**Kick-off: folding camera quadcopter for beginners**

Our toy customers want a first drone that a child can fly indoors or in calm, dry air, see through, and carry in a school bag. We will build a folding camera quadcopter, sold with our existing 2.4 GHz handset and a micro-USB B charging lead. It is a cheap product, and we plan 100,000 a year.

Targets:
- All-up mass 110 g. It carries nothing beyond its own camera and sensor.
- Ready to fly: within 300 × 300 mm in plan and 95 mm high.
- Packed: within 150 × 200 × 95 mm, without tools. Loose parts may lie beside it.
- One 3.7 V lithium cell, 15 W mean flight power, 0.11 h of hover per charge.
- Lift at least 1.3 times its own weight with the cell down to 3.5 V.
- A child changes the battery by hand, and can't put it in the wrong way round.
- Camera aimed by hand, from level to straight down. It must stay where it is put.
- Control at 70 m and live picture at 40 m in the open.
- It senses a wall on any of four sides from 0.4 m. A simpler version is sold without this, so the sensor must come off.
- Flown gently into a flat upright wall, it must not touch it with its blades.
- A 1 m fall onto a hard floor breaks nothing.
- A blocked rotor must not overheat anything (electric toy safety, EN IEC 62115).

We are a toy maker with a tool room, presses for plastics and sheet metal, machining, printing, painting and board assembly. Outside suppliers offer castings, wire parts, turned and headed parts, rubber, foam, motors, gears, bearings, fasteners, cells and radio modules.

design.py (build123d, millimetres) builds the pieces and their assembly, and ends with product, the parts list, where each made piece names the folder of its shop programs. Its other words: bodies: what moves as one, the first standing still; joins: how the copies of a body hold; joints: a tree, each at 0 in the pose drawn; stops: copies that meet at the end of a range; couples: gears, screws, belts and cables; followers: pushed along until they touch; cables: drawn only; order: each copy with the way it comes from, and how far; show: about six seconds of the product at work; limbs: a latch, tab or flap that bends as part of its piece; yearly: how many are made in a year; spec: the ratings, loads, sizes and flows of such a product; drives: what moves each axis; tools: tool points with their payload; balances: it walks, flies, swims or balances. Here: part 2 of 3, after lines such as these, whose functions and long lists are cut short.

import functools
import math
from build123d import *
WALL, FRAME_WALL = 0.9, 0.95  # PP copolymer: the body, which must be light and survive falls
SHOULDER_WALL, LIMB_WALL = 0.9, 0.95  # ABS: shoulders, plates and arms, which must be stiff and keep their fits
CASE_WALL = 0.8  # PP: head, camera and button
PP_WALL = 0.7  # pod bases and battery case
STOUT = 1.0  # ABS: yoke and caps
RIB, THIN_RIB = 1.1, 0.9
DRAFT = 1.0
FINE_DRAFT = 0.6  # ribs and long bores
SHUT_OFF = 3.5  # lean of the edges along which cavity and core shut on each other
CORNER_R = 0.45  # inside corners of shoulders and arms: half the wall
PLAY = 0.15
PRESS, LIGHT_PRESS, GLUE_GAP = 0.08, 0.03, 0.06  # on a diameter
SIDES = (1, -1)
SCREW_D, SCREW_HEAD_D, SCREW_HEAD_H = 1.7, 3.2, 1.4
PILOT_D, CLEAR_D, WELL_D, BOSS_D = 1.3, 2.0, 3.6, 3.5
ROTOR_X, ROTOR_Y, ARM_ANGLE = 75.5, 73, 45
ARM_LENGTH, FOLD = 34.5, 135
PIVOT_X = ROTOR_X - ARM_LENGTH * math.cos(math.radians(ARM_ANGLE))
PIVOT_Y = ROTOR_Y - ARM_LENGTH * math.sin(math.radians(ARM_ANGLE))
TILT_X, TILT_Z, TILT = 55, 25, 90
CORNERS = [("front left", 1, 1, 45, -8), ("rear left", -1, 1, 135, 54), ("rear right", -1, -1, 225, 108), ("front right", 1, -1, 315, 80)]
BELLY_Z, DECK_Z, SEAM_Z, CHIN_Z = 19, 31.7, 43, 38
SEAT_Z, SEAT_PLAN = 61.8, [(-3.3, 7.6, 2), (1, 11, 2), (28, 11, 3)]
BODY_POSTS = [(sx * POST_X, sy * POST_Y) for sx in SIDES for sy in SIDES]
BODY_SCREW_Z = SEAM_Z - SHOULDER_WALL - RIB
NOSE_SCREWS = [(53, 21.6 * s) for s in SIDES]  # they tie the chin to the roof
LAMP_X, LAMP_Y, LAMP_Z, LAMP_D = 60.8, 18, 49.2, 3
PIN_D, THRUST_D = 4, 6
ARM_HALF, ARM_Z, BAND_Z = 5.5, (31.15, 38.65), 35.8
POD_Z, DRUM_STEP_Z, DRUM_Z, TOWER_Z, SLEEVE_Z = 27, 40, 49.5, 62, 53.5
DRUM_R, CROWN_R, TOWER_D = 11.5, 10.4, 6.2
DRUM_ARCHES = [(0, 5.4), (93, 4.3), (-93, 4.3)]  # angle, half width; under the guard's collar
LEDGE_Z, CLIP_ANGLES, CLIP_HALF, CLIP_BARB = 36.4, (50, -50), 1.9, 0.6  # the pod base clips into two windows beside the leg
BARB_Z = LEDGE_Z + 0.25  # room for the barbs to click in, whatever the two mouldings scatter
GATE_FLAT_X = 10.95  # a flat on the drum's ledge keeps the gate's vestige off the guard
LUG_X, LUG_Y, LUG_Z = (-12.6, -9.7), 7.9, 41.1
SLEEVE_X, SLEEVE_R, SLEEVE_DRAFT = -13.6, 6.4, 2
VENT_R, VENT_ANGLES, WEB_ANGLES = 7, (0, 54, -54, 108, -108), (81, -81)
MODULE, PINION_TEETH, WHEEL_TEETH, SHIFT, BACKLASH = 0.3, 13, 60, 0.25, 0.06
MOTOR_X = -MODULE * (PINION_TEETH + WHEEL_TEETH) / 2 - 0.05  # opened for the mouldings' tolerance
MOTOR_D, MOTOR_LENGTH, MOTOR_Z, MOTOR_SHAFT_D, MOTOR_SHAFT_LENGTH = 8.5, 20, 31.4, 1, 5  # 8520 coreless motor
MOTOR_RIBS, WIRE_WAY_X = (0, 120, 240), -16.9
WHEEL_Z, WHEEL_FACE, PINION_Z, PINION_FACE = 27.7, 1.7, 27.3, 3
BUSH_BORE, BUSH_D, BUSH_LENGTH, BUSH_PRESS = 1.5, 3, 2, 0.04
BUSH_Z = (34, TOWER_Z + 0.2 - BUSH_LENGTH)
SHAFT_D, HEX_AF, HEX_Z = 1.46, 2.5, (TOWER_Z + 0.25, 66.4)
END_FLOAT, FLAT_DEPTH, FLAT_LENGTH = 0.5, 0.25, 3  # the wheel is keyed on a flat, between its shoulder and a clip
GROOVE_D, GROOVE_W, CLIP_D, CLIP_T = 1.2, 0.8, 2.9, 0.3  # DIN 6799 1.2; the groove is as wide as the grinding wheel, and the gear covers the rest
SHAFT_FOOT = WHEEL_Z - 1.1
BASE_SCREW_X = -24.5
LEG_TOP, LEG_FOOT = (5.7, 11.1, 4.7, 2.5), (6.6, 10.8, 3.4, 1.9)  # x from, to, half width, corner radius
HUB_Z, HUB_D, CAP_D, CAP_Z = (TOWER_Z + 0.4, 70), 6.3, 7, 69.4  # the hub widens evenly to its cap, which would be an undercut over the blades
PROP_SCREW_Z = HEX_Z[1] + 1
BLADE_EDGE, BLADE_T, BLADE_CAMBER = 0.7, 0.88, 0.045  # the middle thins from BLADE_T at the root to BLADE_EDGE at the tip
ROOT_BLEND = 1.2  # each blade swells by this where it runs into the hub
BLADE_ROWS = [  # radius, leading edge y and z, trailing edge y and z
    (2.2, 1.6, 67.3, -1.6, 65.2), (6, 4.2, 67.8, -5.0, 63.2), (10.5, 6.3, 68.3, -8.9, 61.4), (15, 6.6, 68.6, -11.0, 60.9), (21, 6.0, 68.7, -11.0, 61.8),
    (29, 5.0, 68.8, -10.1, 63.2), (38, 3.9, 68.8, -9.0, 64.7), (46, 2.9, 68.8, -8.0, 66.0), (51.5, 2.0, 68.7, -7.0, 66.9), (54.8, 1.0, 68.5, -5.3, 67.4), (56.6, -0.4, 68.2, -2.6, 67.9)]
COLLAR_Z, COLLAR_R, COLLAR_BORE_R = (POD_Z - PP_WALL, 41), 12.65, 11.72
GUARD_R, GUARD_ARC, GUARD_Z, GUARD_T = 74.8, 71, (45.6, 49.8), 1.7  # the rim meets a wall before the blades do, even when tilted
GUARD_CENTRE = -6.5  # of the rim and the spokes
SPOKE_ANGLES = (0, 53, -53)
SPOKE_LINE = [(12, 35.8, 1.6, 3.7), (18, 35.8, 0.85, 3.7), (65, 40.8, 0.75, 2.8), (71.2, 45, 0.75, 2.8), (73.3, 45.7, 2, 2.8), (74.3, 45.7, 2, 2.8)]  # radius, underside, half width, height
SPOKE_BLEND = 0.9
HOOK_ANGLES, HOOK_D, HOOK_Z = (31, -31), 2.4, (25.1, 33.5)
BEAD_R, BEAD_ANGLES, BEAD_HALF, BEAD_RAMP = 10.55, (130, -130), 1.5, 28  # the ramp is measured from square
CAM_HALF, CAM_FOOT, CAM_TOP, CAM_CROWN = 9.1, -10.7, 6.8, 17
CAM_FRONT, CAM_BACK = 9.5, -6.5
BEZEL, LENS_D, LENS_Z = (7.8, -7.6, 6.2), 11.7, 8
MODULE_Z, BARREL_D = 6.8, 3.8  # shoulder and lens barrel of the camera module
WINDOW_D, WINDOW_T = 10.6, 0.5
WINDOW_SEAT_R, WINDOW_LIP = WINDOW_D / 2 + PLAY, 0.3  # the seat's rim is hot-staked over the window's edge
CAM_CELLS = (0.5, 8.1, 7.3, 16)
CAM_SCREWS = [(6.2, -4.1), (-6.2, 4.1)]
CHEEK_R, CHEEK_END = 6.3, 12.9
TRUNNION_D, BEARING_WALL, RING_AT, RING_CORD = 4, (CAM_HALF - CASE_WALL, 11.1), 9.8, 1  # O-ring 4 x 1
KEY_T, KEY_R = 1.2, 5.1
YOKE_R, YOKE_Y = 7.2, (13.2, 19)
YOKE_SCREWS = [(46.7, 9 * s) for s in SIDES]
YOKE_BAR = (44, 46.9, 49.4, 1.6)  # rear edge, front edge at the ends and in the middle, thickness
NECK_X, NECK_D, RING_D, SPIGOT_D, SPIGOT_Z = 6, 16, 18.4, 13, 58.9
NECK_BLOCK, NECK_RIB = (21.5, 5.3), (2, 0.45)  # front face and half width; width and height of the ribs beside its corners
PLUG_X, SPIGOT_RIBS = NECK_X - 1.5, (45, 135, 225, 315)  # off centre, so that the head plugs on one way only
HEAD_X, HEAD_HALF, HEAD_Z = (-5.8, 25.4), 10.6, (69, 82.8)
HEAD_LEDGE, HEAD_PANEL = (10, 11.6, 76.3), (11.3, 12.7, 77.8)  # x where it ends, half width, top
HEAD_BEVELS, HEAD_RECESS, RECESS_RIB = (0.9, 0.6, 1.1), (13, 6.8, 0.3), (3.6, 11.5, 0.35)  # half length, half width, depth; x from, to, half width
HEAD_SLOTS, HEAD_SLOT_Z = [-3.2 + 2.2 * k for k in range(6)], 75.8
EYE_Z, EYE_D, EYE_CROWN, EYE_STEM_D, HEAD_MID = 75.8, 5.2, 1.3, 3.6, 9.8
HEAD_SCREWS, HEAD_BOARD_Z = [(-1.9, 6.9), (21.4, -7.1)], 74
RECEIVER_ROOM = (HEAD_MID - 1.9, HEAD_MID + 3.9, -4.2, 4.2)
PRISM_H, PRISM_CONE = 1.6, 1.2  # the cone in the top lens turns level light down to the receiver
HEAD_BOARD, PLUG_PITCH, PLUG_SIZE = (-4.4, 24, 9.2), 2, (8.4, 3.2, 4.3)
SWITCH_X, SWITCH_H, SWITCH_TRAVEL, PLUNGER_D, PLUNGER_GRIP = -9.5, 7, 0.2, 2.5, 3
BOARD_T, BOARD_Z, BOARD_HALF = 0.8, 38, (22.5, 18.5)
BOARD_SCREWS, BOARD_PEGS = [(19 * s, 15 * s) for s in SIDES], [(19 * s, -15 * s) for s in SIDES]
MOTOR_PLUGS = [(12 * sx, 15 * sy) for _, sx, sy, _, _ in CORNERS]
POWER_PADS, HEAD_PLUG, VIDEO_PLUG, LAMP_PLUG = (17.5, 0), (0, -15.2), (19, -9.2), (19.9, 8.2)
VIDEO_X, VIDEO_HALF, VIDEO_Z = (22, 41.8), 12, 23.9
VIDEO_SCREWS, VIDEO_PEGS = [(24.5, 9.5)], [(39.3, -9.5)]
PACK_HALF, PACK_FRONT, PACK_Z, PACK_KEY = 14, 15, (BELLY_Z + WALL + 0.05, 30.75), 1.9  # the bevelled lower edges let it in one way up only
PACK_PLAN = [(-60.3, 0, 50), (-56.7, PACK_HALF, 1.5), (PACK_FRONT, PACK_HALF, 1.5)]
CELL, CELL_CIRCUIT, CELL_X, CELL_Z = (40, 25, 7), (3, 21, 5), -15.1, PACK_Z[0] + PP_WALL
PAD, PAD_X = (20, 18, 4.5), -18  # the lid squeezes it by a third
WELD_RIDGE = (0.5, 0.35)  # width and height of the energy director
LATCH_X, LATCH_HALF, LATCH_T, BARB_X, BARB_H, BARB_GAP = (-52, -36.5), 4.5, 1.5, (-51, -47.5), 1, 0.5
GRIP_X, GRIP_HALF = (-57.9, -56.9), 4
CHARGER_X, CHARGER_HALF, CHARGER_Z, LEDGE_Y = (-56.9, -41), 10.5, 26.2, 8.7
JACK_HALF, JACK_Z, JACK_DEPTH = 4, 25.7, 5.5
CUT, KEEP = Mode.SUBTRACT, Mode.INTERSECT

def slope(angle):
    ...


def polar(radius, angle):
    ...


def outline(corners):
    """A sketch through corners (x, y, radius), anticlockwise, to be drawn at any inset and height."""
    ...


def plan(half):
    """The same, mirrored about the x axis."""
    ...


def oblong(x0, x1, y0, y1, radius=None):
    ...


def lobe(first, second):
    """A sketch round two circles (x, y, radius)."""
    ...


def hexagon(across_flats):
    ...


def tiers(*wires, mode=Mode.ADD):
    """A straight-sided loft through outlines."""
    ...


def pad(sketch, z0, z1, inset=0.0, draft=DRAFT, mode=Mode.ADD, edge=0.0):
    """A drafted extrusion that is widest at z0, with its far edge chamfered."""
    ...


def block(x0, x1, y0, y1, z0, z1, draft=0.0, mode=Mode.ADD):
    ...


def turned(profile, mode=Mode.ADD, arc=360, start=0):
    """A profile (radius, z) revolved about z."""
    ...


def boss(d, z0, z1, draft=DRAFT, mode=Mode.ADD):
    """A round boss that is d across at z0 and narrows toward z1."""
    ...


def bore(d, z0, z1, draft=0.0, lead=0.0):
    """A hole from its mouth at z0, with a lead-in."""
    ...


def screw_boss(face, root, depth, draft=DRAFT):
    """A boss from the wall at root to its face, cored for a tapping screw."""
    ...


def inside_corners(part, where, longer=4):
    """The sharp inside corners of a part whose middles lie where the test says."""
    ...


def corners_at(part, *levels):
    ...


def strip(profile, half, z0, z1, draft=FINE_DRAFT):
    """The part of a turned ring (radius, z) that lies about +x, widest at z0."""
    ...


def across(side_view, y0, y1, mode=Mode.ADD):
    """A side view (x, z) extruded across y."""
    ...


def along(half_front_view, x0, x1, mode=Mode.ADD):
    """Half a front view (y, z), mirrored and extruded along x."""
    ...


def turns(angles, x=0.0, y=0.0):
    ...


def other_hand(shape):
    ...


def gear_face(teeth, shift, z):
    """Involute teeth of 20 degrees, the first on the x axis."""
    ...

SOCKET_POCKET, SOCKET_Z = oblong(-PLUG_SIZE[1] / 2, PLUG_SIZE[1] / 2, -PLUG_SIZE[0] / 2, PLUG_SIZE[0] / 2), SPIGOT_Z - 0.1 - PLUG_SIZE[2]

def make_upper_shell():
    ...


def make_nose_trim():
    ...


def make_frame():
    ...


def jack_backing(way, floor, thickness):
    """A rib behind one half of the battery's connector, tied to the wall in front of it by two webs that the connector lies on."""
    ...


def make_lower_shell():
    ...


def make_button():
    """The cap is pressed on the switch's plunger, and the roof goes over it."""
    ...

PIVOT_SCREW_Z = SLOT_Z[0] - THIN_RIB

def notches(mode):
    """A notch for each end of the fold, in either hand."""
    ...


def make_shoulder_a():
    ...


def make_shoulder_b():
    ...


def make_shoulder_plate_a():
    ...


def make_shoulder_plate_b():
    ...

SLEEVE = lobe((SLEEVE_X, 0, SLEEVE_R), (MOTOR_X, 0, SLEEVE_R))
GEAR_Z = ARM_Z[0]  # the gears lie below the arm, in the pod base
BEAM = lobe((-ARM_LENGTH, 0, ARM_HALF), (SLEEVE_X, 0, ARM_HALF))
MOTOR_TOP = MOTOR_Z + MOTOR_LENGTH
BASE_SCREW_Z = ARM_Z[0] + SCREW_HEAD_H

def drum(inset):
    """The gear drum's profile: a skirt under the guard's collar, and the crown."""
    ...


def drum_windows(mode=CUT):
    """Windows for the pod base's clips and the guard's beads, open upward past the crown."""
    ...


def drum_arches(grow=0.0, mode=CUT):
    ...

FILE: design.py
def make_arm():
    lower_seat, upper_seat = BUSH_Z
    grip, roof_z = (MOTOR_D - PRESS) / 2, SLEEVE_Z - LIMB_WALL
    with BuildPart() as room:
        turned(drum(LIMB_WALL))
        fillet(room.faces().sort_by(Axis.Z)[-1].edges(), CORNER_R)
        pad(SLEEVE, GEAR_Z - 1, roof_z, LIMB_WALL - 0.03, SLEEVE_DRAFT)
        fillet(room.faces().sort_by(Axis.Z)[-1].edges(), CORNER_R)
        boss(BUSH_D + 2 * LIMB_WALL + 0.2, DRUM_Z, lower_seat, FINE_DRAFT, CUT)
        with turns(WEB_ANGLES):  # webs steady the tower
            tiers(oblong(0, CROWN_R, -0.53, 0.53)(0, DRUM_Z), oblong(0, BUSH_D / 2, -0.46, 0.46)(0, DRUM_STEP_Z + 2.5), mode=CUT)
        # three crush ribs grip and stop the can, and leave cooling gaps; the outer one stands on the tower, so that the gears keep their centres
        for angle in MOTOR_RIBS:
            with turns([angle], MOTOR_X):
                reach = 7 if angle else -MOTOR_X
                crest = lambda r, land: plan([(r, land), (r + 0.4, land + 0.43), (reach, land + 0.43)])
                tiers(crest(grip + 0.5, 0.08)(0, lower_seat), crest(grip, 0.1)(0, lower_seat + 1), crest(grip, 0.32)(0, MOTOR_TOP), mode=CUT)
                block(grip - 0.8, 7, -0.85, 0.85, SLEEVE_Z, MOTOR_TOP, DRAFT, CUT)
    with BuildPart() as channel:
        pad(BEAM, GEAR_Z - 1, ARM_Z[1] - LIMB_WALL, LIMB_WALL - 0.02, DRAFT)
        block(-ARM_LENGTH - 8, -ARM_LENGTH + 2.2, -8, 8, DRUM_STEP_Z, BAND_Z, DRAFT, CUT)
        block(SLEEVE_X - 1, 0, -8, 8, GEAR_Z - 2, DRUM_STEP_Z, mode=CUT)
        with Locations((-ARM_LENGTH, 0)):
            boss(PIN_D + 2.2, ARM_Z[1], ARM_Z[0], FINE_DRAFT, CUT)
    with BuildPart() as arm:
        pad(SLEEVE, GEAR_Z, SLEEVE_Z, draft=SLEEVE_DRAFT, edge=0.6)
        pad(BEAM, *ARM_Z, edge=0.3)
        fillet(corners_at(arm.part, ARM_Z[1]), CORNER_R)
        pad(SLEEVE, *ARM_Z, draft=FINE_DRAFT)  # the sleeve steps in at the arm's top
        turned(drum(0))
        boss(TOWER_D, DRUM_Z - 0.5, TOWER_Z)
        block(LUG_X[0], -7.5, -SLEEVE_R, SLEEVE_R, LUG_Z + RIB, GEAR_Z, FINE_DRAFT)
        block(*LUG_X, -LUG_Y, LUG_Y, LUG_Z, LUG_Z + RIB)  # lugs over the ends of the guard's collar
        drum_arches()
        block(GATE_FLAT_X, DRUM_R + 1, -DRUM_ARCHES[0][1], DRUM_ARCHES[0][1], GEAR_Z, DRUM_Z, mode=CUT)
        drum_windows()
        add(room.part, mode=CUT)
        add(channel.part, mode=CUT)
        pad(lobe((WIRE_WAY_X + 0.9, -1, 1.1), (WIRE_WAY_X + 0.9, 1, 1.1)), SLEEVE_Z + 1, SLEEVE_Z - 1.5, draft=0, mode=CUT)
        with turns(VENT_ANGLES):
            pad(outline([(VENT_R - 3, 0, 1.2), (VENT_R + 2, -3, 1.2), (VENT_R + 2, 3, 1.2)]), DRUM_Z + 1, DRUM_Z - 2, -0.03, mode=CUT)
        # seats for the two bushes, which the wheel and the shaft's head keep in
        bore(BUSH_D - 0.35, lower_seat, upper_seat + 1, FINE_DRAFT)
        bore(BUSH_D - BUSH_PRESS, lower_seat, lower_seat + BUSH_LENGTH, lead=0.2)
        bore(BUSH_D - BUSH_PRESS, TOWER_Z, upper_seat, lead=0.2)
        with Locations((BASE_SCREW_X, 0)):
            screw_boss(BASE_SCREW_Z + PP_WALL, ARM_Z[1] - 0.4, 4.6)
        # the barrel: its bore, the way out for the leads, and the notches
        with Locations((-ARM_LENGTH, 0)):
            bore(PIN_D + 0.2, ARM_Z[1], ARM_Z[0], FINE_DRAFT, 0.3)
        with BuildPart(mode=CUT):
            block(-ARM_LENGTH - 8, -ARM_LENGTH - 1.5, -8, 8, ARM_Z[0] - 1, BAND_Z, SHUT_OFF)
            with Locations((-ARM_LENGTH, 0)):
                boss(PIN_D + 3, BAND_Z + 1, ARM_Z[0] - 2, mode=CUT)
        notches(CUT)
        for level in (BAND_Z, ARM_Z[1] - LIMB_WALL, DRUM_STEP_Z, DRUM_Z):
            fillet(corners_at(arm.part, level), CORNER_R)
        fillet(inside_corners(arm.part, lambda p: p.X > MOTOR_X and LUG_Z < p.Z < DRUM_Z - 2), CORNER_R)  # the upright corners at tower and sleeve
    return arm.part


def leg(sizes):
    x0, x1, half, radius = sizes
    return outline([(x0, -half, 1.2), (x1, -half, radius), (x1, half, radius), (x0, half, 1.2)])


def clip_grooves(mode, grow=0.0):
    """The grooves in the pod base's wall through which the mould reaches each clip's barb."""
    top = BARB_Z + grow
    profile = [(CLIP_R - 0.1, POD_Z - 2), (DRUM_R + 1.5, POD_Z - 2), (DRUM_R + 0.5, top), (CLIP_R, top)]
    groove = strip(profile, CLIP_HALF + 0.15, POD_Z - 2, GEAR_Z) + strip(profile, CLIP_HALF, GEAR_Z, DRUM_STEP_Z, SHUT_OFF)
    with turns(CLIP_ANGLES):
        add(groove, mode=mode)


CLIP_R = DRUM_R - LIMB_WALL - 0.15


def make_pod_base():
    """A cup under the gears, with the leg: two clips hold it beside the leg, and a screw under the arm."""
    under, cover_top, inner = POD_Z - PP_WALL, ARM_Z[0] + PP_WALL, CLIP_R - PP_WALL - 0.05
    cover_half = ARM_HALF - LIMB_WALL - PLAY
    with BuildPart() as cover:  # closes the arm's wire channel
        block(-ARM_LENGTH + PIN_D, SLEEVE_X - 3.7, -cover_half, cover_half, ARM_Z[0], cover_top)
        pad(SLEEVE, cover_top + 1, POD_Z, PP_WALL, 0, CUT)
    foot = [(inner - 0.12, POD_Z - 0.3), (DRUM_R - 0.4, POD_Z - 0.3), (DRUM_R - 0.4, GEAR_Z)]
    clip_root = strip([*foot, (inner - 0.07, GEAR_Z)], CLIP_HALF + 0.2 + PP_WALL, under, DRUM_STEP_Z)
    clip = strip([(inner - 0.07, GEAR_Z), (CLIP_R + CLIP_BARB, GEAR_Z), (CLIP_R + CLIP_BARB, BARB_Z + 0.4), (CLIP_R - 0.15, BARB_Z + 1.7), (inner, BARB_Z + 1.7)], CLIP_HALF, GEAR_Z, DRUM_STEP_Z, SHUT_OFF)
    lip = strip([*foot, (CLIP_R, GEAR_Z), (CLIP_R, GEAR_Z + 0.9), (CLIP_R - 0.3, GEAR_Z + 1.3), (inner - 0.05, GEAR_Z + 1.3)], 0.8, under, DRUM_STEP_Z)
    with BuildPart() as base:
        turned([(0, under), (DRUM_R - 0.45, under), (DRUM_R - 0.07, under + 0.4), (DRUM_R, GEAR_Z), (0, GEAR_Z)])
        pad(SLEEVE, GEAR_Z, under, edge=0.35)
        bore(2 * (DRUM_R - PP_WALL), GEAR_Z, POD_Z, DRAFT)
        pad(SLEEVE, GEAR_Z, POD_Z, PP_WALL, mode=CUT)
        add(cover.part)
        with turns(CLIP_ANGLES):
            add(clip_root)
            add(clip)
        clip_grooves(CUT)
        with turns(BEAD_ANGLES):  # lips centre it in the drum
            add(lip)
        with Locations(*[(MOTOR_X, s * (MOTOR_D / 2 - 0.65)) for s in SIDES]):  # pegs keep the motor up
            boss(1.4, POD_Z - 0.3, MOTOR_Z - 0.1)
        with Locations((BASE_SCREW_X, 0)):
            boss(WELL_D + 2 * PP_WALL, cover_top - 0.3, BASE_SCREW_Z + PP_WALL, 0)
            bore(WELL_D, ARM_Z[0], BASE_SCREW_Z)
            bore(CLEAR_D, BASE_SCREW_Z + PP_WALL, ARM_Z[0])
        with BuildPart():  # the floor is thicker round the leg
            boss(2 * DRUM_R - 1, POD_Z - 0.3, POD_Z + 0.35, 0)
            block(LEG_TOP[0] - 2, DRUM_R, -DRUM_R, DRUM_R, under, GEAR_Z, mode=KEEP)
            clip_grooves(CUT)
        tiers(leg(LEG_TOP)(0, under), leg(LEG_FOOT)(0, 0.6), leg(LEG_FOOT)(0.6, 0))
        tiers(leg(LEG_TOP)(PP_WALL + 0.05, POD_Z + 0.4), leg(LEG_FOOT)(PP_WALL, 1.3), mode=CUT)
        tiers(oblong(LEG_TOP[0] - 1.3, LEG_TOP[0] + 0.5, -0.6, 0.6)(0, under), oblong(LEG_FOOT[0] - 0.9, LEG_FOOT[0] + 0.4, -0.4, 0.4)(0, 4))
        with Locations((0, 0), *[polar(6.8, a) for a in (88, 142, 218, 272)]):  # room for the shaft's clip, and cooling air
            bore(5, POD_Z, under)
        with Locations((MOTOR_X, 0)):  # room for the motor's shaft
            bore(4, POD_Z, under)
    return base.part


def shaft_flat(mode, short=0.0):
    block(SHAFT_D / 2 - FLAT_DEPTH, SHAFT_D, -SHAFT_D, SHAFT_D, SHAFT_FOOT, WHEEL_Z + FLAT_LENGTH - short, mode=mode)


def make_wheel():
    top, web, hub_top = WHEEL_Z + WHEEL_FACE, WHEEL_Z + 0.8, HEX_Z[0] - (TOWER_Z + 0.2 - BUSH_Z[0]) - END_FLOAT
    with BuildPart() as seat:
        bore_r = (SHAFT_D - LIGHT_PRESS) / 2
        turned([(0, WHEEL_Z), (bore_r, WHEEL_Z), (bore_r, hub_top - 0.25), (bore_r + 0.25, hub_top), (0, hub_top)])
        shaft_flat(CUT, PLAY)  # the wheel goes on far enough to bare the clip's groove
    with BuildPart() as wheel:
        extrude(gear_face(WHEEL_TEETH, -SHIFT, WHEEL_Z), WHEEL_FACE, dir=(0, 0, 1))
        bore(MODULE * WHEEL_TEETH - 2.6, top, web, 3)
        boss(3.4, web, hub_top)
        add(seat.part, mode=CUT)
        with Locations((0, 0, top)), PolarLocations(4.9, 6):
            Hole(2)
    return wheel.part


def make_rotor_shaft():
    """Nothing on the shank is wider than the journals, so it passes the bushes freely both ways."""
    r, groove = SHAFT_D / 2, (WHEEL_Z - CLIP_T, WHEEL_Z - CLIP_T + GROOVE_W)
    with BuildPart() as shaft:
        turned([(0, SHAFT_FOOT), (r - 0.2, SHAFT_FOOT), (r, SHAFT_FOOT + 0.3), (r, groove[0]), (GROOVE_D / 2, groove[0]), (GROOVE_D / 2, groove[1]), (r, groove[1]), (r, HEX_Z[0]), (0, HEX_Z[0])])
        shaft_flat(CUT)
        pad(hexagon(HEX_AF), *HEX_Z, draft=0)
        top = HEX_Z[1]  # tapped M1.6
        turned([(0, top), (0.8, top), (0.8, top - 2.6), (0.625, top - 2.6), (0.625, top - 3.2), (0, top - 3.6)], CUT)
    return shaft.part


def camber_line(row, beyond=0.0):
    """Leading edge, middle and trailing edge of a blade's mean surface, and the wall's stretch along z."""
    r, lead_y, lead_z, trail_y, trail_z = row
    lead, trail = Vector(r, lead_y, lead_z), Vector(r, trail_y, trail_z)
    chord = lead - trail
    middle = (lead + trail) / 2 + Vector(0, 0, BLADE_CAMBER * chord.length)
    return lead + (lead - middle).normalized() * beyond, middle, trail + (trail - middle).normalized() * beyond, chord.length / chord.Y


@functools.cache
def make_propeller_a():
    """Turns anticlockwise seen from above."""
    sections = []
    for row in BLADE_ROWS:
        lead, middle, trail, stretch = camber_line(row)
        thickness = BLADE_EDGE + (BLADE_T - BLADE_EDGE) * (1 - row[0] / BLADE_ROWS[-1][0]) ** 2 + ROOT_BLEND * (row is BLADE_ROWS[0])
        edge, full = Vector(0, 0, BLADE_EDGE * stretch / 2), Vector(0, 0, thickness * stretch / 2)
        sections.append(Wire([Edge.make_three_point_arc(lead + edge, middle + full, trail + edge), Edge.make_line(trail + edge, trail - edge),
                              Edge.make_three_point_arc(trail - edge, middle - full, lead - edge), Edge.make_line(lead - edge, lead + edge)]))
    with BuildPart() as propeller:
        turned([(0, HUB_Z[0]), (HUB_D / 2, HUB_Z[0]), (CAP_D / 2, HUB_Z[1]), (0, HUB_Z[1])])
        fillet(propeller.edges().sort_by(Axis.Z)[-1], HUB_Z[1] - CAP_Z - 0.05)
        with turns((0, 180)):
            add(Solid.make_loft(sections))
        pad(hexagon(HEX_AF + 0.14), HUB_Z[0], HEX_Z[1], draft=FINE_DRAFT, mode=CUT)
        bore(WELL_D - 0.1, HUB_Z[1], PROP_SCREW_Z)
        bore(1.8, PROP_SCREW_Z, HEX_Z[1])
    return propeller.part


def make_propeller_b():
    return other_hand(make_propeller_a())


BEAD_Z = LEDGE_Z + 0.03 + (DRUM_R - 0.06 - BEAD_R) * slope(BEAD_RAMP)


def hook_slot(mode):
    """The groove that frees each hook's top in the mould; it widens upward."""
    foot, top = COLLAR_Z[0], COLLAR_Z[1] + 1
    inner, lean = DRUM_R - 1.4, (top - foot) * slope(SHUT_OFF)
    groove = strip([(inner, foot), (COLLAR_BORE_R + 0.08, foot), (COLLAR_BORE_R + 0.25, top), (inner - lean, top)], HOOK_D / 2 + lean, top, foot, SHUT_OFF)
    with turns(HOOK_ANGLES):
        add(groove, mode=mode)


def spoke_section(r, z, half, height):
    return Wire.make_polygon([(r, -half, z), (r, half, z), (r, half - 0.1, z + height), (r, 0.1 - half, z + height)])


def make_guard():
    foot, top = COLLAR_Z
    root, inner, (low, high) = SPOKE_LINE[0][1], GUARD_R - GUARD_T, GUARD_Z
    waist = COLLAR_BORE_R - (BEAD_Z - foot) * slope(FINE_DRAFT)
    bead = strip([(BEAD_R, BEAD_Z), (COLLAR_R - 0.5, BEAD_Z - (COLLAR_R - 0.5 - BEAD_R) * slope(BEAD_RAMP)), (COLLAR_R - 0.5, BEAD_Z + 3.2), (BEAD_R, BEAD_Z + 0.4)], BEAD_HALF, BEAD_Z - 1, top)
    with BuildPart() as guard:
        turned([(0, foot), (COLLAR_R - 0.14, foot), (COLLAR_R, root), (COLLAR_R - 0.06, top - 0.2), (COLLAR_R - 0.2, top), (0, top)])
        with turns(SPOKE_ANGLES, GUARD_CENTRE):
            tiers(*[spoke_section(*row) for row in SPOKE_LINE])
        for angle in SPOKE_ANGLES:  # each spoke blends into the collar
            lengthwise, sideways = polar(-GUARD_CENTRE, angle)
            meets, (_, _, half, height) = lengthwise + math.sqrt(COLLAR_R ** 2 - sideways ** 2), SPOKE_LINE[1]
            with turns([angle], GUARD_CENTRE):
                tiers(spoke_section(meets - SPOKE_BLEND, root, half + 2 * SPOKE_BLEND, height + 1.4 * SPOKE_BLEND), spoke_section(meets + 1.5 * SPOKE_BLEND, root + 0.3, half - 0.1, height - 0.4))
        with Locations((GUARD_CENTRE, 0)):
            turned([(inner, low), (GUARD_R, low), (GUARD_R - 0.08, high - 0.4), (GUARD_R - 0.4, high), (inner + 0.65, high), (inner + 0.35, high - 0.4)], arc=2 * GUARD_ARC, start=-GUARD_ARC)
        tiers(oblong(COLLAR_R - 0.5, COLLAR_R + 2.5, -0.7, 0.7)(0, root + 1), oblong(COLLAR_R - 0.5, COLLAR_R + 0.2, -0.55, 0.55)(0, foot + 3))
        turned([(0, foot), (COLLAR_BORE_R, foot), (waist, BEAD_Z), (waist + 0.04, top - 0.8), (waist + 0.45, top), (0, top)], CUT)  # its mouth is flared to find the pod
        block(-20, 0, -SLEEVE_R - 0.25, SLEEVE_R + 0.25, foot - 1, top + 1, FINE_DRAFT, CUT)
        with turns(BEAD_ANGLES):  # beads that snap into the drum's windows: a long ramp on, a steep one off
            add(bead)
        with turns(HOOK_ANGLES):  # ribs whose feet hook under the pod's base
            pad(lobe((COLLAR_R + 0.2, 0, HOOK_D / 2), (COLLAR_R + 0.5, 0, HOOK_D / 2)), HOOK_Z[1], foot, draft=FINE_DRAFT)
            pad(oblong(DRUM_R - 1.1, COLLAR_R + 1.4, -1.1, 1.1, 0.7), foot, HOOK_Z[0], draft=0)
        hook_slot(CUT)
    return guard.part


# ---- Camera and yoke
def on_tilt_axis():
    return Locations(*[Plane((0, 0, 0), x_dir=(0, 1, 0), z_dir=(s, 0, 0)) for s in SIDES])


def camera_cheeks(way):
    """Half of each side drum, with its bearing, the groove for its O-ring and a stop for the yoke's key."""
    inner, outer = BEARING_WALL
    ring = TRUNNION_D / 2 + 0.8 * RING_CORD
    with BuildPart() as cheeks:
        with on_tilt_axis():
            turned([(0, CAM_HALF - 0.5), (CHEEK_R, CAM_HALF - 0.5), (CHEEK_R, CHEEK_END - 0.1), (CHEEK_R - STOUT, CHEEK_END), (CHEEK_R - STOUT, outer + 0.1), (0, outer - 0.1)])
        for s in SIDES:
            if way > 0:
                block(s * (outer - 0.5), s * (CHEEK_END - 0.2), -CHEEK_R + 0.5, -CHEEK_R + 2.6, KEY_T / 2, CHEEK_R - 1.6)
            else:
                block(s * (outer - 0.5), s * (CHEEK_END - 0.2), KEY_T / 2, KEY_T / 2 + RIB, -TRUNNION_D / 2 - 0.6, -CHEEK_R + 0.5)
        with Locations(Plane((0, 0, 0), z_dir=(1, 0, 0))):
            turned([(0, -20), (CHEEK_R, -20), (CHEEK_R, 20), (0, 20)], KEEP)
        block(-20, 20, -20, 20, 0, 20 * way, mode=KEEP)
    add(cheeks.part)
    with on_tilt_axis():
        bore(TRUNNION_D + 0.2, inner - 0.3, CHEEK_END)
        turned([(0, RING_AT - 0.65), (ring, RING_AT - 0.6), (ring, RING_AT + 0.6), (0, RING_AT + 0.65)], CUT)


def camera_case(way, inset):
    """The case in front of the tilt axis (1) or behind it (-1), with its lower edge bevelled."""
    depth = CAM_FRONT if way > 0 else CAM_BACK
    top = CAM_CROWN if way > 0 and not inset else CAM_TOP
    bevel = (2.4, 3.6) if way > 0 else (4, 4)
    with BuildPart() as case:
        pad(oblong(-CAM_HALF, CAM_HALF, CAM_FOOT, top, 1.5), -way * inset, depth - way * inset, inset)
        with Locations(Plane((0, CAM_FOOT + bevel[0] + 0.7 * inset, depth - way * 0.7 * inset), x_dir=(1, 0, 0), z_dir=(0, -bevel[1], way * bevel[0]))):
            block(-12, 12, -8, 8, 0, 6, mode=CUT)
    return case.part


def make_camera_front():
    face = CAM_FRONT + 0.5
    with BuildPart() as front:
        add(camera_case(1, 0))
        pad(oblong(-BEZEL[0], BEZEL[0], BEZEL[1], BEZEL[2], 2), CAM_FRONT - 0.2, face, draft=20)
        add(camera_case(1, CASE_WALL), mode=CUT)
        boss(LENS_D + 1.4, CAM_FRONT - 0.5, MODULE_Z, 10)
        x, y = CAM_SCREWS[1]  # the upper boss is joined to the top wall
        block(-CAM_HALF + 0.5, x + 1.5, y, CAM_TOP - 0.4, CAM_FRONT - 0.5, 0, FINE_DRAFT)
        with Locations(*CAM_SCREWS):
            screw_boss(0, CAM_FRONT - 0.5, 6.2)
        seat, lip, top = WINDOW_SEAT_R, WINDOW_D / 2 - WINDOW_LIP, LENS_Z + WINDOW_T
        turned([(0, LENS_Z), (seat, LENS_Z), (seat, top), (lip, top), (lip, top + 0.2), (seat + 0.1, top + 0.5), (LENS_D / 2, face), (0, face)], CUT)
        bore(BARREL_D - PRESS, MODULE_Z, LENS_Z, lead=0.3)
        for s in SIDES:  # two cells over the lens, each with a window
            pad(oblong(s * CAM_CELLS[0], s * CAM_CELLS[1], CAM_CELLS[2], CAM_CELLS[3], 0.8), CAM_FRONT + 0.1, CAM_FRONT - 2.5, mode=CUT)
            pad(oblong(s * CAM_CELLS[0], s * CAM_CELLS[1], CAM_CELLS[2], CAM_CELLS[3], 0.8), -1, CAM_FRONT - 2.5 - CASE_WALL, mode=CUT)
            block(s * 2.8, s * 5.4, CAM_CELLS[3] - 4.6, CAM_CELLS[3] - 1.4, 0, CAM_FRONT, mode=CUT)
        camera_cheeks(1)
    return front.part


def make_camera_back():
    with BuildPart() as back:
        add(camera_case(-1, 0))
        add(camera_case(-1, CASE_WALL), mode=CUT)
        camera_cheeks(-1)
        with Locations(*CAM_SCREWS):
            boss(WELL_D + 2 * CASE_WALL - 0.1, CAM_BACK + 0.5, 0, FINE_DRAFT)
            bore(WELL_D - 0.1, CAM_BACK, -CASE_WALL, FINE_DRAFT)
            bore(CLEAR_D - 0.1, 0, CAM_BACK)
        for s in SIDES:  # two ribs carry the camera module
            block(s * 1.4, s * (1.4 + RIB), -2.8, 2.8, CAM_BACK + 0.5, 1, FINE_DRAFT)
        block(-3, 3, 3.4, 4.8, CAM_BACK - 1, CAM_BACK + 2, mode=CUT)  # way for the flex
    return back.part


def make_lens_window():
    with BuildPart() as window:
        with BuildSketch():
            Circle(WINDOW_D / 2)
        extrude(amount=WINDOW_T)
    return window.part


def yoke_axes():
    return Locations(*[Plane((TILT_X, 0, TILT_Z), x_dir=(1, 0, 0), z_dir=(0, s, 0)) for s in SIDES])


def drum_room(end):
    """The hollow of a yoke drum, out to end."""
    seat = YOKE_R - STOUT
    return [(0, YOKE_Y[0] + STOUT), (seat - 0.15, YOKE_Y[0] + STOUT + 0.4), (seat, YOKE_Y[1] - 2), (seat, end), (0, end)]


def make_yoke():
    inner, outer = YOKE_Y
    rear, ends, middle, thick = YOKE_BAR
    with BuildPart() as yoke:
        with yoke_axes():
            turned([(0, BEARING_WALL[0]), (TRUNNION_D / 2 - 0.4, BEARING_WALL[0]), (TRUNNION_D / 2, BEARING_WALL[0] + 0.4), (TRUNNION_D / 2, inner), (YOKE_R, inner + 0.45), (YOKE_R, outer - 0.4), (YOKE_R - 0.4, outer), (0, outer)])
        for s in SIDES:
            tiers(oblong(TILT_X - YOKE_R + 0.1, TILT_X, s * (inner + 0.8), s * (inner + 3.4))(0, TILT_Z), oblong(rear, ends + 0.6, s * (inner + 1), s * (inner + 3.2))(0, CHIN_Z))
            block(TILT_X - KEY_R, TILT_X - 1, s * (BEARING_WALL[1] + 0.3), s * (inner + 0.6), TILT_Z - KEY_T / 2, TILT_Z + KEY_T / 2)  # the key that ends the tilt
        pad(plan([(rear, inner + 2), (ends, inner + 2), (ends, inner - 1), (middle, inner - 2.5)]), CHIN_Z - thick, CHIN_Z, draft=0)
        with yoke_axes():
            turned(drum_room(outer + 1), CUT)
            bore(TRUNNION_D - 2 * STOUT, inner + 2, BEARING_WALL[0] + STOUT, DRAFT)
        with Locations(*YOKE_SCREWS):
            bore(CLEAR_D, CHIN_Z, CHIN_Z - 2)
    return yoke.part


def make_drum_cap():
    seat = YOKE_R - STOUT - GLUE_GAP
    with BuildPart() as cap:
        turned([(0, 0.5), (seat - 0.9, 0.5), (seat - 0.4, 0), (seat, 0), (seat, -1.4), (seat - 0.3, -1.7), (seat - STOUT, -1.7), (seat - STOUT - 0.1, -0.9), (seat - STOUT - 0.4, -0.6), (0, -0.6)])
        boss(1.3, -0.6, -1.7, 3)  # a pip inside takes the gate
    return cap.part

# ---- Head
def head_boxes():
    """The head's three boxes, each as its outline and the height of its top."""
    return [(oblong(*HEAD_X, -HEAD_HALF, HEAD_HALF, 1.2), HEAD_Z[1]),
            (oblong(HEAD_LEDGE[0] - 3, HEAD_X[1] + 0.1, -HEAD_LEDGE[1], HEAD_LEDGE[1], 1.2), HEAD_LEDGE[2]),
            (oblong(HEAD_X[0] - 0.1, HEAD_PANEL[0], -HEAD_PANEL[1], HEAD_PANEL[1], 1.2), HEAD_PANEL[2])]


EYES = [Plane((HEAD_X[1], 0, EYE_Z), z_dir=(1, 0, 0)), Plane((HEAD_X[0], 0, EYE_Z), z_dir=(-1, 0, 0))]
TOP_EYE = Plane((HEAD_MID, 0, HEAD_Z[1] - HEAD_RECESS[2]))
HEAD_SCREW_Z = HEAD_BOARD_Z - CASE_WALL


def make_head_cover():
    (foot, top), (length, width, depth) = HEAD_Z, HEAD_RECESS
    with BuildPart() as cover:
        for (sketch, height), bevel in zip(head_boxes(), HEAD_BEVELS):
            pad(sketch, foot, height, edge=bevel)
        for (sketch, height), bevel in zip(head_boxes(), HEAD_BEVELS):
            pad(sketch, foot - 1, height - CASE_WALL - depth * (height == top), CASE_WALL, mode=CUT, edge=bevel / 2)
        with Locations((HEAD_MID, 0)):  # an oval recess, with a fine rib before and behind the top lens
            pad(oblong(-length, length, -width, width, width - 0.8), top + 1, top - depth, draft=0, mode=CUT)
            with turns((0, 180)):
                block(*RECESS_RIB[:2], -RECESS_RIB[2], RECESS_RIB[2], top - depth, top)
        for x in HEAD_SLOTS:
            block(x - 0.6, x + 0.6, -15, 15, foot - 1, HEAD_SLOT_Z, FINE_DRAFT, CUT)
        # a chimney down to the board keeps the emitters' light from the receiver
        pad(oblong(*RECEIVER_ROOM, 0.8), top - 0.8, HEAD_BOARD_Z + BOARD_T, -CASE_WALL - 0.05, FINE_DRAFT)
        pad(oblong(*RECEIVER_ROOM, 0.8), HEAD_BOARD_Z, top - CASE_WALL - depth, 0, FINE_DRAFT, CUT)
        with Locations(*EYES, TOP_EYE):
            bore(EYE_STEM_D, 1, -1.6)
        for x, y in HEAD_SCREWS:  # each boss is tied into its corner
            block(x, HEAD_X[x > HEAD_MID] + math.copysign(0.6, HEAD_MID - x), y, math.copysign(HEAD_HALF - 0.6, y), top - 0.6, HEAD_BOARD_Z + BOARD_T, FINE_DRAFT)
        with Locations(*HEAD_SCREWS):
            screw_boss(HEAD_BOARD_Z + BOARD_T, top - 0.6, 6.1)
    return cover.part


def neck(inset, mode=Mode.ADD):
    under = HEAD_Z[0] - CASE_WALL
    top = under + (2 if inset else 0.3)
    pad(oblong(NECK_X, NECK_BLOCK[0], -NECK_BLOCK[1], NECK_BLOCK[1], 1.5), top, SEAT_Z + inset, inset, mode=mode)
    with Locations((NECK_X, 0)):
        boss(NECK_D + 0.2 - 2 * inset, top, SEAT_Z + inset, DRAFT, mode)


def make_head_base():
    foot = HEAD_Z[0]
    with BuildPart() as base:
        for sketch, _ in head_boxes()[1:]:
            pad(sketch, foot, foot - CASE_WALL, draft=0)
        neck(0)
        (front, half), (width, height) = NECK_BLOCK, NECK_RIB
        for s in SIDES:
            block(front - 1.5 - width, front - 1.5, s * (half - 0.5), s * (half + height), foot - 0.5, SEAT_Z, DRAFT)
            block(front - 0.5, front + height, s * (half - 1.5 - width / 2), s * (half - 1.5), foot - 0.5, SEAT_Z, DRAFT)
        with Locations((NECK_X, 0)):
            turned([(0, SPIGOT_Z), (SPIGOT_D / 2 - 0.3, SPIGOT_Z), (SPIGOT_D / 2, SPIGOT_Z + 0.4), (SPIGOT_D / 2, SEAT_Z), (0, SEAT_Z)])
        neck(CASE_WALL, CUT)
        with Locations((NECK_X, 0)):
            bore(SPIGOT_D - 2 * CASE_WALL, SEAT_Z + 1, SPIGOT_Z, DRAFT)
        with Locations(*HEAD_SCREWS):
            boss(WELL_D + 2 * CASE_WALL - 0.1, foot - 0.3, HEAD_BOARD_Z)
            bore(WELL_D - 0.05, foot - CASE_WALL, HEAD_SCREW_Z, FINE_DRAFT)
            bore(CLEAR_D - 0.1, HEAD_BOARD_Z, foot)
    return base.part


def make_head_lens():
    with BuildPart() as lens:
        stem = (EYE_STEM_D + PRESS) / 2
        with BuildSketch(Plane.XZ):
            with BuildLine():
                Polyline((0, EYE_CROWN), (0, -1.3), (stem - 0.2, -1.3), (stem, -1.1), (stem, 0), (EYE_D / 2, 0), (EYE_D / 2, 0.6))
                TangentArc((0, EYE_CROWN), (EYE_D / 2, 0.6), tangent=(1, 0))
            make_face()
        revolve(axis=Axis.Z)
    return lens.part


def make_head_prism():
    """The top lens: echoes from any side enter its rim, and are reflected at its hollow cone down the stem."""
    stem, rim = (EYE_STEM_D + PRESS) / 2, EYE_D / 2
    with BuildPart() as prism:
        turned([(0, -2), (stem - 0.2, -2), (stem, -1.8), (stem, 0), (rim, 0), (rim - 0.03, PRISM_H - 0.3), (rim - 0.3, PRISM_H), (PRISM_CONE, PRISM_H), (0, PRISM_H - PRISM_CONE)])
    return prism.part


# ---- Battery pack
def pack_notches(grow=0.0, mode=CUT):
    """Notches for the two sockets; they widen upward."""
    top = PACK_Z[1] + 1
    block(PACK_FRONT - 1.7, PACK_FRONT + 2, -JACK_HALF - 0.05 - grow, JACK_HALF + 0.05 + grow, JACK_Z - grow, top, -SHUT_OFF, mode)
    block(-62, -56.8, -4.25 - grow, 4.25 + grow, CHARGER_Z + BOARD_T - 0.2 - grow, top, -SHUT_OFF, mode)  # micro-USB B


def pack_skin(inset):
    foot, top = PACK_Z[0] + inset, PACK_Z[1] + inset
    heel = PACK_HALF - PACK_KEY - 0.2 - 0.4 * inset
    with BuildPart() as skin:
        pad(plan(PACK_PLAN), top, foot, inset, edge=0.4 * (not inset))
        along([(0, foot - 1), (heel - 1, foot - 1), (heel + 4, foot + 4), (heel + 4, top + 1), (0, top + 1)], -70, 30, KEEP)
    return skin.part


def make_battery_tray():
    foot, top = PACK_Z
    floor = foot + PP_WALL
    with BuildPart() as ribs:  # they centre the charger board
        for s in SIDES:
            block(CHARGER_X[1] - 6, CHARGER_X[1] - 6 + RIB, s * (CHARGER_HALF + 0.05), s * (PACK_HALF + 1), foot, CHARGER_Z + BOARD_T + 0.6, FINE_DRAFT)
        add(pack_skin(PP_WALL / 2), mode=KEEP)
    with BuildPart() as tray:
        add(pack_skin(0))
        add(pack_skin(PP_WALL), mode=CUT)
        add(ribs.part)
        pack_notches()
        # the latch: a tongue in the floor with a barb
        with BuildPart(mode=CUT):
            block(LATCH_X[0] - 1, LATCH_X[1], -LATCH_HALF - 1, LATCH_HALF + 1, foot - 1, floor + 1)
            block(LATCH_X[0], LATCH_X[1] + 1, -LATCH_HALF, LATCH_HALF, foot - 2, floor + 2, mode=CUT)
        block(*LATCH_X, -LATCH_HALF, LATCH_HALF, foot, foot + LATCH_T)
        across([(BARB_X[0], foot), (BARB_X[0], foot - BARB_H), (BARB_X[0] + 1.4, foot - BARB_H), (BARB_X[1], foot)], -LATCH_HALF, LATCH_HALF)
        block(*GRIP_X, -GRIP_HALF, GRIP_HALF, foot + 0.3, BELLY_Z - 0.6)  # the grip to pull it by
        block(LATCH_X[1], LATCH_X[1] + THIN_RIB, -PACK_HALF + PACK_KEY, PACK_HALF - PACK_KEY, floor - 0.3, floor + 2.5, FINE_DRAFT)  # roots the latch and stops the cell
        jack_backing(-1, floor, WALL + 0.1)
        for s in SIDES:  # ledges for the charger board; their raised ends take the push of the USB plug
            for x0, x1 in ((CHARGER_X[0] + 3, CHARGER_X[0] + 6), (CHARGER_X[1] - 3, CHARGER_X[1] + 2.5)):
                block(x0, x1, s * LEDGE_Y, s * (LEDGE_Y + THIN_RIB + 0.1), floor - 0.3, CHARGER_Z + BOARD_T + 0.6, FINE_DRAFT)
            block(CHARGER_X[0], CHARGER_X[1] + 0.1, s * (LEDGE_Y - 1), s * (LEDGE_Y + 2), top, CHARGER_Z, mode=CUT)
    return tray.part


def make_battery_lid():
    top = PACK_Z[1]
    with BuildPart() as lid:
        pad(plan(PACK_PLAN), top, top + PP_WALL, draft=0)
        with BuildPart():  # the energy director, which melts into the tray's rim
            width, height = WELD_RIDGE
            tiers(plan(PACK_PLAN)((PP_WALL - width) / 2, top), plan(PACK_PLAN)(PP_WALL / 2 - 0.03, top - height))
            tiers(plan(PACK_PLAN)((PP_WALL + width) / 2, top), plan(PACK_PLAN)(PP_WALL / 2 + 0.03, top - height), mode=CUT)
            pack_notches(0.3)
        for s in SIDES:  # tongues that locate it for the ultrasonic weld, and ribs that hold the charger board down
            for x in (-52, -20, PACK_FRONT - 9):
                block(x, x + 4, s * (PACK_HALF - PP_WALL - 0.1), s * (PACK_HALF - PP_WALL - THIN_RIB - 0.1), top, top - 1)
            block(CHARGER_X[0] + 3, CHARGER_X[0] + 9, s * LEDGE_Y, s * (LEDGE_Y + THIN_RIB + 0.1), top, CHARGER_Z + BOARD_T + 0.05, FINE_DRAFT)
    return lid.part


# ---- Boards
def bare_board(x0, x1, half, holes=()):
    with BuildPart() as board:
        with BuildSketch():
            with Locations(((x0 + x1) / 2, 0)):
                RectangleRounded(x1 - x0, 2 * half, 1.5)
            if holes:
                with Locations(*holes):
                    Circle(CLEAR_D / 2, mode=CUT)
        extrude(amount=BOARD_T)
    return board.part


def make_flight_board():
    return bare_board(-BOARD_HALF[0], BOARD_HALF[0], BOARD_HALF[1], BOARD_SCREWS + BOARD_PEGS)


def make_head_board():
    return bare_board(*HEAD_BOARD, HEAD_SCREWS)


def make_charger_board():
    return bare_board(*CHARGER_X, CHARGER_HALF)


FOAM, BAROMETER = (6, 6, 3), (4, 8)


def foam_pad(length, width, thickness):
    with BuildPart() as foam:
        with BuildSketch():
            RectangleRounded(length, width, 1)
        extrude(amount=thickness)
    return foam.part


def make_foam():
    return foam_pad(*FOAM)


def make_cell_pad():
    return foam_pad(*PAD)


# ---- Bought parts
def solid_of(profile):
    with BuildPart() as part:
        turned(profile)
    return part.part


def make_screw(length):
    r, head = SCREW_D / 2, SCREW_HEAD_D / 2
    return solid_of([(0, -length), (0.15, -length), (r, 1.36 - length), (r, 0), (head, 0), (head, 0.8), (1.1, SCREW_HEAD_H), (0, SCREW_HEAD_H)])


def make_propeller_screw():
    return solid_of([(0, -3), (0.6, -3), (0.8, -2.8), (0.8, 0), (1.6, 0), (1.6, 0.6), (1, 1.3), (0, 1.3)])


def make_bush():
    r = BUSH_D / 2
    return solid_of([(BUSH_BORE / 2, 0), (r - 0.15, 0), (r, 0.15), (r, BUSH_LENGTH - 0.15), (r - 0.15, BUSH_LENGTH), (BUSH_BORE / 2, BUSH_LENGTH)])


def make_shaft_clip():
    with BuildPart() as clip:
        turned([(GROOVE_D / 2, 0), (CLIP_D / 2, 0), (CLIP_D / 2, CLIP_T), (GROOVE_D / 2, CLIP_T)])
        pad(plan([(0, 0.5), (0.7, 0.5), (CLIP_D / 2, 0.9)]), 0, CLIP_T, draft=0, mode=CUT)
    return clip.part


def make_motor_can():
    r, hole, low, high = MOTOR_D / 2, MOTOR_SHAFT_D / 2 + 0.02, MOTOR_Z + 1.5, MOTOR_TOP - 2.5
    return solid_of([(hole, MOTOR_Z), (r - 0.3, MOTOR_Z), (r, MOTOR_Z + 0.3), (r, MOTOR_TOP - 0.2), (r - 0.2, MOTOR_TOP), (0, MOTOR_TOP), (0, high + 1), (hole, high + 1), (hole, high),
                     (r - 0.45, high), (r - 0.45, low), (2.9, low), (2.9, high - 2), (hole, high - 2)])


def make_motor_rotor():
    """The shaft with its cup winding, which turns between magnet and can."""
    r, low, high = MOTOR_SHAFT_D / 2, MOTOR_Z + 2.5, MOTOR_TOP - 2.55
    return solid_of([(0, MOTOR_Z - MOTOR_SHAFT_LENGTH), (r, MOTOR_Z - MOTOR_SHAFT_LENGTH), (r, high - 1.9), (3.1, high - 1.9), (3.1, low), (3.6, low), (3.6, high), (r, high), (r, high + 1), (0, high + 1)])


def make_pinion():
    with BuildPart() as pinion:
        extrude(gear_face(PINION_TEETH, SHIFT, PINION_Z), PINION_FACE, dir=(0, 0, 1))
        bore(MOTOR_SHAFT_D - 0.02, PINION_Z, MOTOR_Z)
    return pinion.part


def make_lamp():
    with BuildPart() as lamp:
        turned([(0, 0), (1.9, 0), (1.9, 1), (LAMP_D / 2, 1), (LAMP_D / 2, 3.7), (0, 3.7)])
        with Locations((0, 0, 3.7)):
            Sphere(LAMP_D / 2, arc_size1=0, align=(Align.CENTER, Align.CENTER, Align.MIN))
        block(-1.5, 1.5, -0.25, 0.25, -4, 0)
    return lamp.part


def make_o_ring():
    with BuildPart() as ring:
        Torus((TRUNNION_D + RING_CORD) / 2, RING_CORD / 2)
    return ring.part


def make_box(length, width, height):
    with BuildPart() as box:
        block(-length / 2, length / 2, -width / 2, width / 2, 0, height)
    return box.part


def make_socket(length, width, height):
    """An upright keyed socket with its plug in."""
    with BuildPart() as socket:
        block(-length / 2, length / 2, -width / 2, width / 2, 0, height - 1.2)
        block(-length / 2 + 0.5, length / 2 - 0.5, -width / 2 + 0.5, width / 2 - 0.5, height - 1.2, height)
        block(-0.5, 0.5, -width / 2, -width / 2 + 0.5, 1.5, height, mode=CUT)
    return socket.part


def make_small_socket(ways):
    return make_socket(SMALL_SOCKET[0] + ways, *SMALL_SOCKET[1:])


def make_camera_module():
    with BuildPart() as module:
        block(-3, 3, -3, 3, 1, 4)
        boss(5.6, 4, MODULE_Z, 0)
        boss(BARREL_D, MODULE_Z, LENS_Z - 0.2, 0)
    return module.part


def make_video_board():
    with BuildPart() as board:
        add(bare_board(*VIDEO_X, VIDEO_HALF, VIDEO_SCREWS + VIDEO_PEGS))
        block(VIDEO_X[0] + 3, VIDEO_X[1] - 6, -6, 6, BOARD_T, BOARD_T + 1.8)
        block(VIDEO_X[1] - 4, VIDEO_X[1] - 1, -4, 4, BOARD_T, BOARD_T + 1.2)
    return board.part


def make_cell():
    with BuildPart() as cell:
        Box(*CELL, align=(Align.CENTER, Align.CENTER, Align.MIN))
        fillet(cell.edges().filter_by(Axis.X), 2)
        length, width, height = CELL_CIRCUIT  # its protection board, folded on its end
        block(CELL[0] / 2, CELL[0] / 2 + length, -width / 2, width / 2, 1, 1 + height)
    return cell.part


def make_battery_jack(male):
    """Half of the pack's two-pole blade connector; a flange at its sides sits behind a wall."""
    height = PACK_Z[1] - JACK_Z
    wall = (0.05, 1.25) if male else (0, PP_WALL + 0.25)
    blade = lambda s, x, inset: Wire.make_polygon([(x, s * y, z) for y, z in ((1.7 + inset, 1.2 + inset), (2.3 - inset, 1.2 + inset), (2.3 - inset, height - 1.2 - inset), (1.7 + inset, height - 1.2 - inset))])
    with BuildPart() as jack:
        block(0.05, JACK_DEPTH, -JACK_HALF, JACK_HALF, 0, height)
        block(wall[1], wall[1] + 1, -JACK_HALF - 1, JACK_HALF + 1, 0, height)
        for s in SIDES:
            if male:
                tiers(*[blade(s, x, inset) for x, inset in ((0.05, 0), (-3.4, 0), (-4, 0.2))])
            else:  # each slot has a funnel
                tiers(*[blade(s, x, inset) for x, inset in ((0, -0.7), (0.8, -0.07), (4.4, -0.07))], mode=CUT)
    return jack.part


HEAD_PINS = [(0, PLUG_PITCH * (k - 1.5)) for k in range(4)]


def make_head_plug():
    with BuildPart() as plug:
        for z in (SPIGOT_Z + 0.1, HEAD_BOARD_Z - 2):
            block(-1, 1, -2 * PLUG_PITCH, 2 * PLUG_PITCH, z, z + 2)
        with Locations(*HEAD_PINS):
            block(-0.25, 0.25, -0.25, 0.25, SPIGOT_Z - 3.3, HEAD_BOARD_Z - 1)
    return plug.part


def make_head_socket():
    with BuildPart() as socket:
        pad(SOCKET_POCKET, SOCKET_Z, SOCKET_Z + PLUG_SIZE[2], draft=0)
        with Locations(*HEAD_PINS):
            block(-0.24, 0.24, -0.24, 0.24, SPIGOT_Z - 3.6, SPIGOT_Z, mode=CUT)
    return socket.part


def make_switch_body():
    with BuildPart() as body:
        block(-2.25, 2.25, -2.25, 2.25, 0, 3)
        bore(PLUNGER_D + 0.1, 3, 1 - SWITCH_TRAVEL)
    return body.part


def make_switch_plunger():
    return solid_of([(0, 1), (PLUNGER_D / 2, 1), (PLUNGER_D / 2, SWITCH_H), (0, SWITCH_H)])


# ---- Places
UPWARD = Rot(180, 0, 0)  # a screw that is driven from below
PODS = [Location((sx * ROTOR_X, sy * ROTOR_Y, 0), heading) for _, sx, sy, heading, _ in CORNERS]
ROTORS = [Location((sx * ROTOR_X, sy * ROTOR_Y, 0), angle) for _, sx, sy, _, angle in CORNERS]
RATIO = WHEEL_TEETH / PINION_TEETH
PINIONS = [pod * Location((MOTOR_X, 0, 0), RATIO * (heading + 180 + 180 / WHEEL_TEETH - angle)) for pod, (_, _, _, heading, angle) in zip(PODS, CORNERS)]  # in mesh
PIVOTS = [Location((sx * PIVOT_X, sy * PIVOT_Y, 0), 0 if sx > 0 else 180) for _, sx, sy, _, _ in CORNERS]
HANDS = [sx * sy for _, sx, sy, _, _ in CORNERS]  # 1: hand A, which folds and spins anticlockwise
CAMERA = Plane((TILT_X, 0, TILT_Z), x_dir=(0, 1, 0), z_dir=(1, 0, 0)).location
ON_BOARD = BOARD_Z + BOARD_T
SMALL_SOCKET, MOTOR_SOCKET = (2, 2.9, 6.3), (5.9, 4.5, 8)  # JST SH, which is 1 mm longer for each way, and PH, mated
LAMP_WAYS, HEAD_WAYS, VIDEO_WAYS = 3, 4, 5  # no plug fits another's socket

if __name__ == "__main__":
    arm, pod_base, guard, wheel, shaft, bush = make_arm(), make_pod_base(), make_guard(), make_wheel(), make_rotor_shaft(), make_bush()
    can, rotor, pinion, propeller_screw = make_motor_can(), make_motor_rotor(), make_pinion(), make_propeller_screw()
    shoulder_a, shoulder_b, plate_a, plate_b = make_shoulder_a(), make_shoulder_b(), make_shoulder_plate_a(), make_shoulder_plate_b()
    propeller_a, propeller_b = make_propeller_a(), make_propeller_b()
    short_screw, screw, shaft_clip = make_screw(5), make_screw(6), make_shaft_clip()
    lamp, o_ring, drum_cap, head_lens = make_lamp(), make_o_ring(), make_drum_cap(), make_head_lens()
    motor_socket = make_socket(*MOTOR_SOCKET)
    assembly = Compound(children=[
        Location() * make_lower_shell(),  # Lower shell-1
        Location() * make_frame(),  # Middle frame-1
        Location() * make_upper_shell(),  # Upper shell-1
        Location() * make_nose_trim(),  # Nose trim-1
        *[Plane((LAMP_X, s * LAMP_Y, LAMP_Z), x_dir=(0, 1, 0), z_dir=(1, 0, 0)).location * lamp for s in SIDES],  # Lamp
        *[Pos(x, y, BODY_SCREW_Z) * UPWARD * screw for x, y in BODY_POSTS],  # Body screw
        *[Pos(x, y, CHIN_Z) * UPWARD * short_screw for x, y in NOSE_SCREWS],  # Nose screw
        *[place * shoulder_a for place in PIVOTS[0::2]],  # Shoulder A
        *[place * shoulder_b for place in PIVOTS[1::2]],  # Shoulder B
        *[place * plate_a for place in PIVOTS[0::2]],  # Shoulder plate A
        *[place * plate_b for place in PIVOTS[1::2]],  # Shoulder plate B
        *[place * Pos(0, 0, PIVOT_SCREW_Z) * UPWARD * screw for place in PIVOTS],  # Pivot screw
        *[place * arm for place in PODS],  # Arm
        *[place * pod_base for place in PODS],  # Pod base
        *[place * Pos(BASE_SCREW_X, 0, BASE_SCREW_Z) * UPWARD * short_screw for place in PODS],  # Pod screw
        *[place * Pos(0, 0, z) * bush for z in BUSH_Z for place in PODS],  # Bush
        *[place * Pos(MOTOR_X, 0, 0) * can for place in PODS],  # Motor can
        *[place * Pos(MOTOR_X, 0, 0) * rotor for place in PODS],  # Motor rotor
        *[place * pinion for place in PINIONS],  # Pinion
        *[place * wheel for place in ROTORS],  # Spur wheel
        *[place * shaft for place in ROTORS],  # Rotor shaft
        *[place * Pos(0, 0, WHEEL_Z - CLIP_T) * shaft_clip for place in ROTORS],  # Shaft clip
        *[place * propeller_a for place in ROTORS[0::2]],  # Propeller A
        *[place * propeller_b for place in ROTORS[1::2]],  # Propeller B
        *[place * Pos(0, 0, PROP_SCREW_Z) * propeller_screw for place in ROTORS],  # Propeller screw
        *[place * guard for place in PODS],  # Guard
        Location() * make_yoke(),  # Camera yoke-1
        *[Plane((TILT_X, s * YOKE_Y[1], TILT_Z), z_dir=(0, s, 0)).location * drum_cap for s in SIDES],  # Drum cap
        *[Plane((TILT_X, s * RING_AT, TILT_Z), z_dir=(0, s, 0)).location * o_ring for s in SIDES],  # Friction ring
        *[Pos(x, y, CHIN_Z - YOKE_BAR[3]) * UPWARD * screw for x, y in YOKE_SCREWS],  # Yoke screw
        CAMERA * make_camera_front(),  # Camera front-1
        CAMERA * make_camera_back(),  # Camera back-1
        CAMERA * make_camera_module(),  # Camera module-1
        CAMERA * Pos(0, 0, LENS_Z) * make_lens_window(),  # Lens window-1
        *[CAMERA * Pos(x, y, -CASE_WALL) * UPWARD * short_screw for x, y in CAM_SCREWS],  # Camera screw
        Pos(0, 0, VIDEO_Z) * make_video_board(),  # Video board-1
        *[Pos(x, y, VIDEO_Z + BOARD_T) * short_screw for x, y in VIDEO_SCREWS],  # Video screw
        Pos(0, 0, BOARD_Z) * make_flight_board(),  # Flight board-1
        *[Pos(x, y, ON_BOARD) * short_screw for x, y in BOARD_SCREWS],  # Board screw
        *[Pos(x, y, ON_BOARD) * motor_socket for x, y in MOTOR_PLUGS],  # Motor socket
        Pos(*HEAD_PLUG, ON_BOARD) * make_small_socket(HEAD_WAYS),  # Signal socket-1
        Location((*VIDEO_PLUG, ON_BOARD), 90) * make_small_socket(VIDEO_WAYS),  # Video socket-1
        Location((*LAMP_PLUG, ON_BOARD), 90) * make_small_socket(LAMP_WAYS),  # Lamp socket-1
        Pos(*BAROMETER, ON_BOARD) * make_foam(),  # Barometer foam-1
        Pos(SWITCH_X, 0, ON_BOARD) * make_switch_body(),  # Switch body-1
        Pos(SWITCH_X, 0, ON_BOARD) * make_switch_plunger(),  # Switch plunger-1
        Location() * make_button(),  # Power button-1
        Pos(PLUG_X, 0, 0) * make_head_socket(),  # Head socket-1
        Location() * make_head_base(),  # Head base-1
        Location() * make_head_cover(),  # Head cover-1
        *[eye.location * head_lens for eye in EYES],  # Head lens
        TOP_EYE.location * make_head_prism(),  # Head prism-1
        Pos(0, 0, HEAD_BOARD_Z) * make_head_board(),  # Head board-1
        Pos(PLUG_X, 0, 0) * make_head_plug(),  # Head plug-1
        *[Pos(x, y, HEAD_SCREW_Z) * UPWARD * screw for x, y in HEAD_SCREWS],  # Head screw
        Pos(PACK_FRONT, 0, JACK_Z) * make_battery_jack(True),  # Battery plug-1
        Location() * make_battery_tray(),  # Battery tray-1
        Location() * make_battery_lid(),  # Battery lid-1
        Pos(CELL_X, 0, CELL_Z) * make_cell(),  # Cell-1
        Pos(PAD_X, 0, CELL_Z + CELL[2]) * make_cell_pad(),  # Cell pad-1
        Pos(0, 0, CHARGER_Z) * make_charger_board(),  # Charger board-1
        Location((PACK_FRONT, 0, JACK_Z), 180) * make_battery_jack(False),  # Battery socket-1
    ])


# ---- The product
def at(place, *point):
    return [round(v, 2) for v in (place * Pos(*point)).position]


def handed(name, k):
    return f"{name} {'AB'[k % 2]}-{k // 2 + 1}"


def made(name, material="ABS", finish="#202022 plastic", **more):
    return {name: {"folder": name.lower().replace(" ", "_"), "material": material, "finish": finish, **more}}


def tapping(length):
    return {"bought": f"TAPPING {SCREW_D}x{length}", "finish": "blackened steel"}


def unit(name, material, finish, grams):
    return {"bought": name, "material": material, "finish": finish, "grams": grams}


def put(copies, way, travel):
    return {"put": [copies] if isinstance(copies, str) else copies, "from": way, "travel": travel}
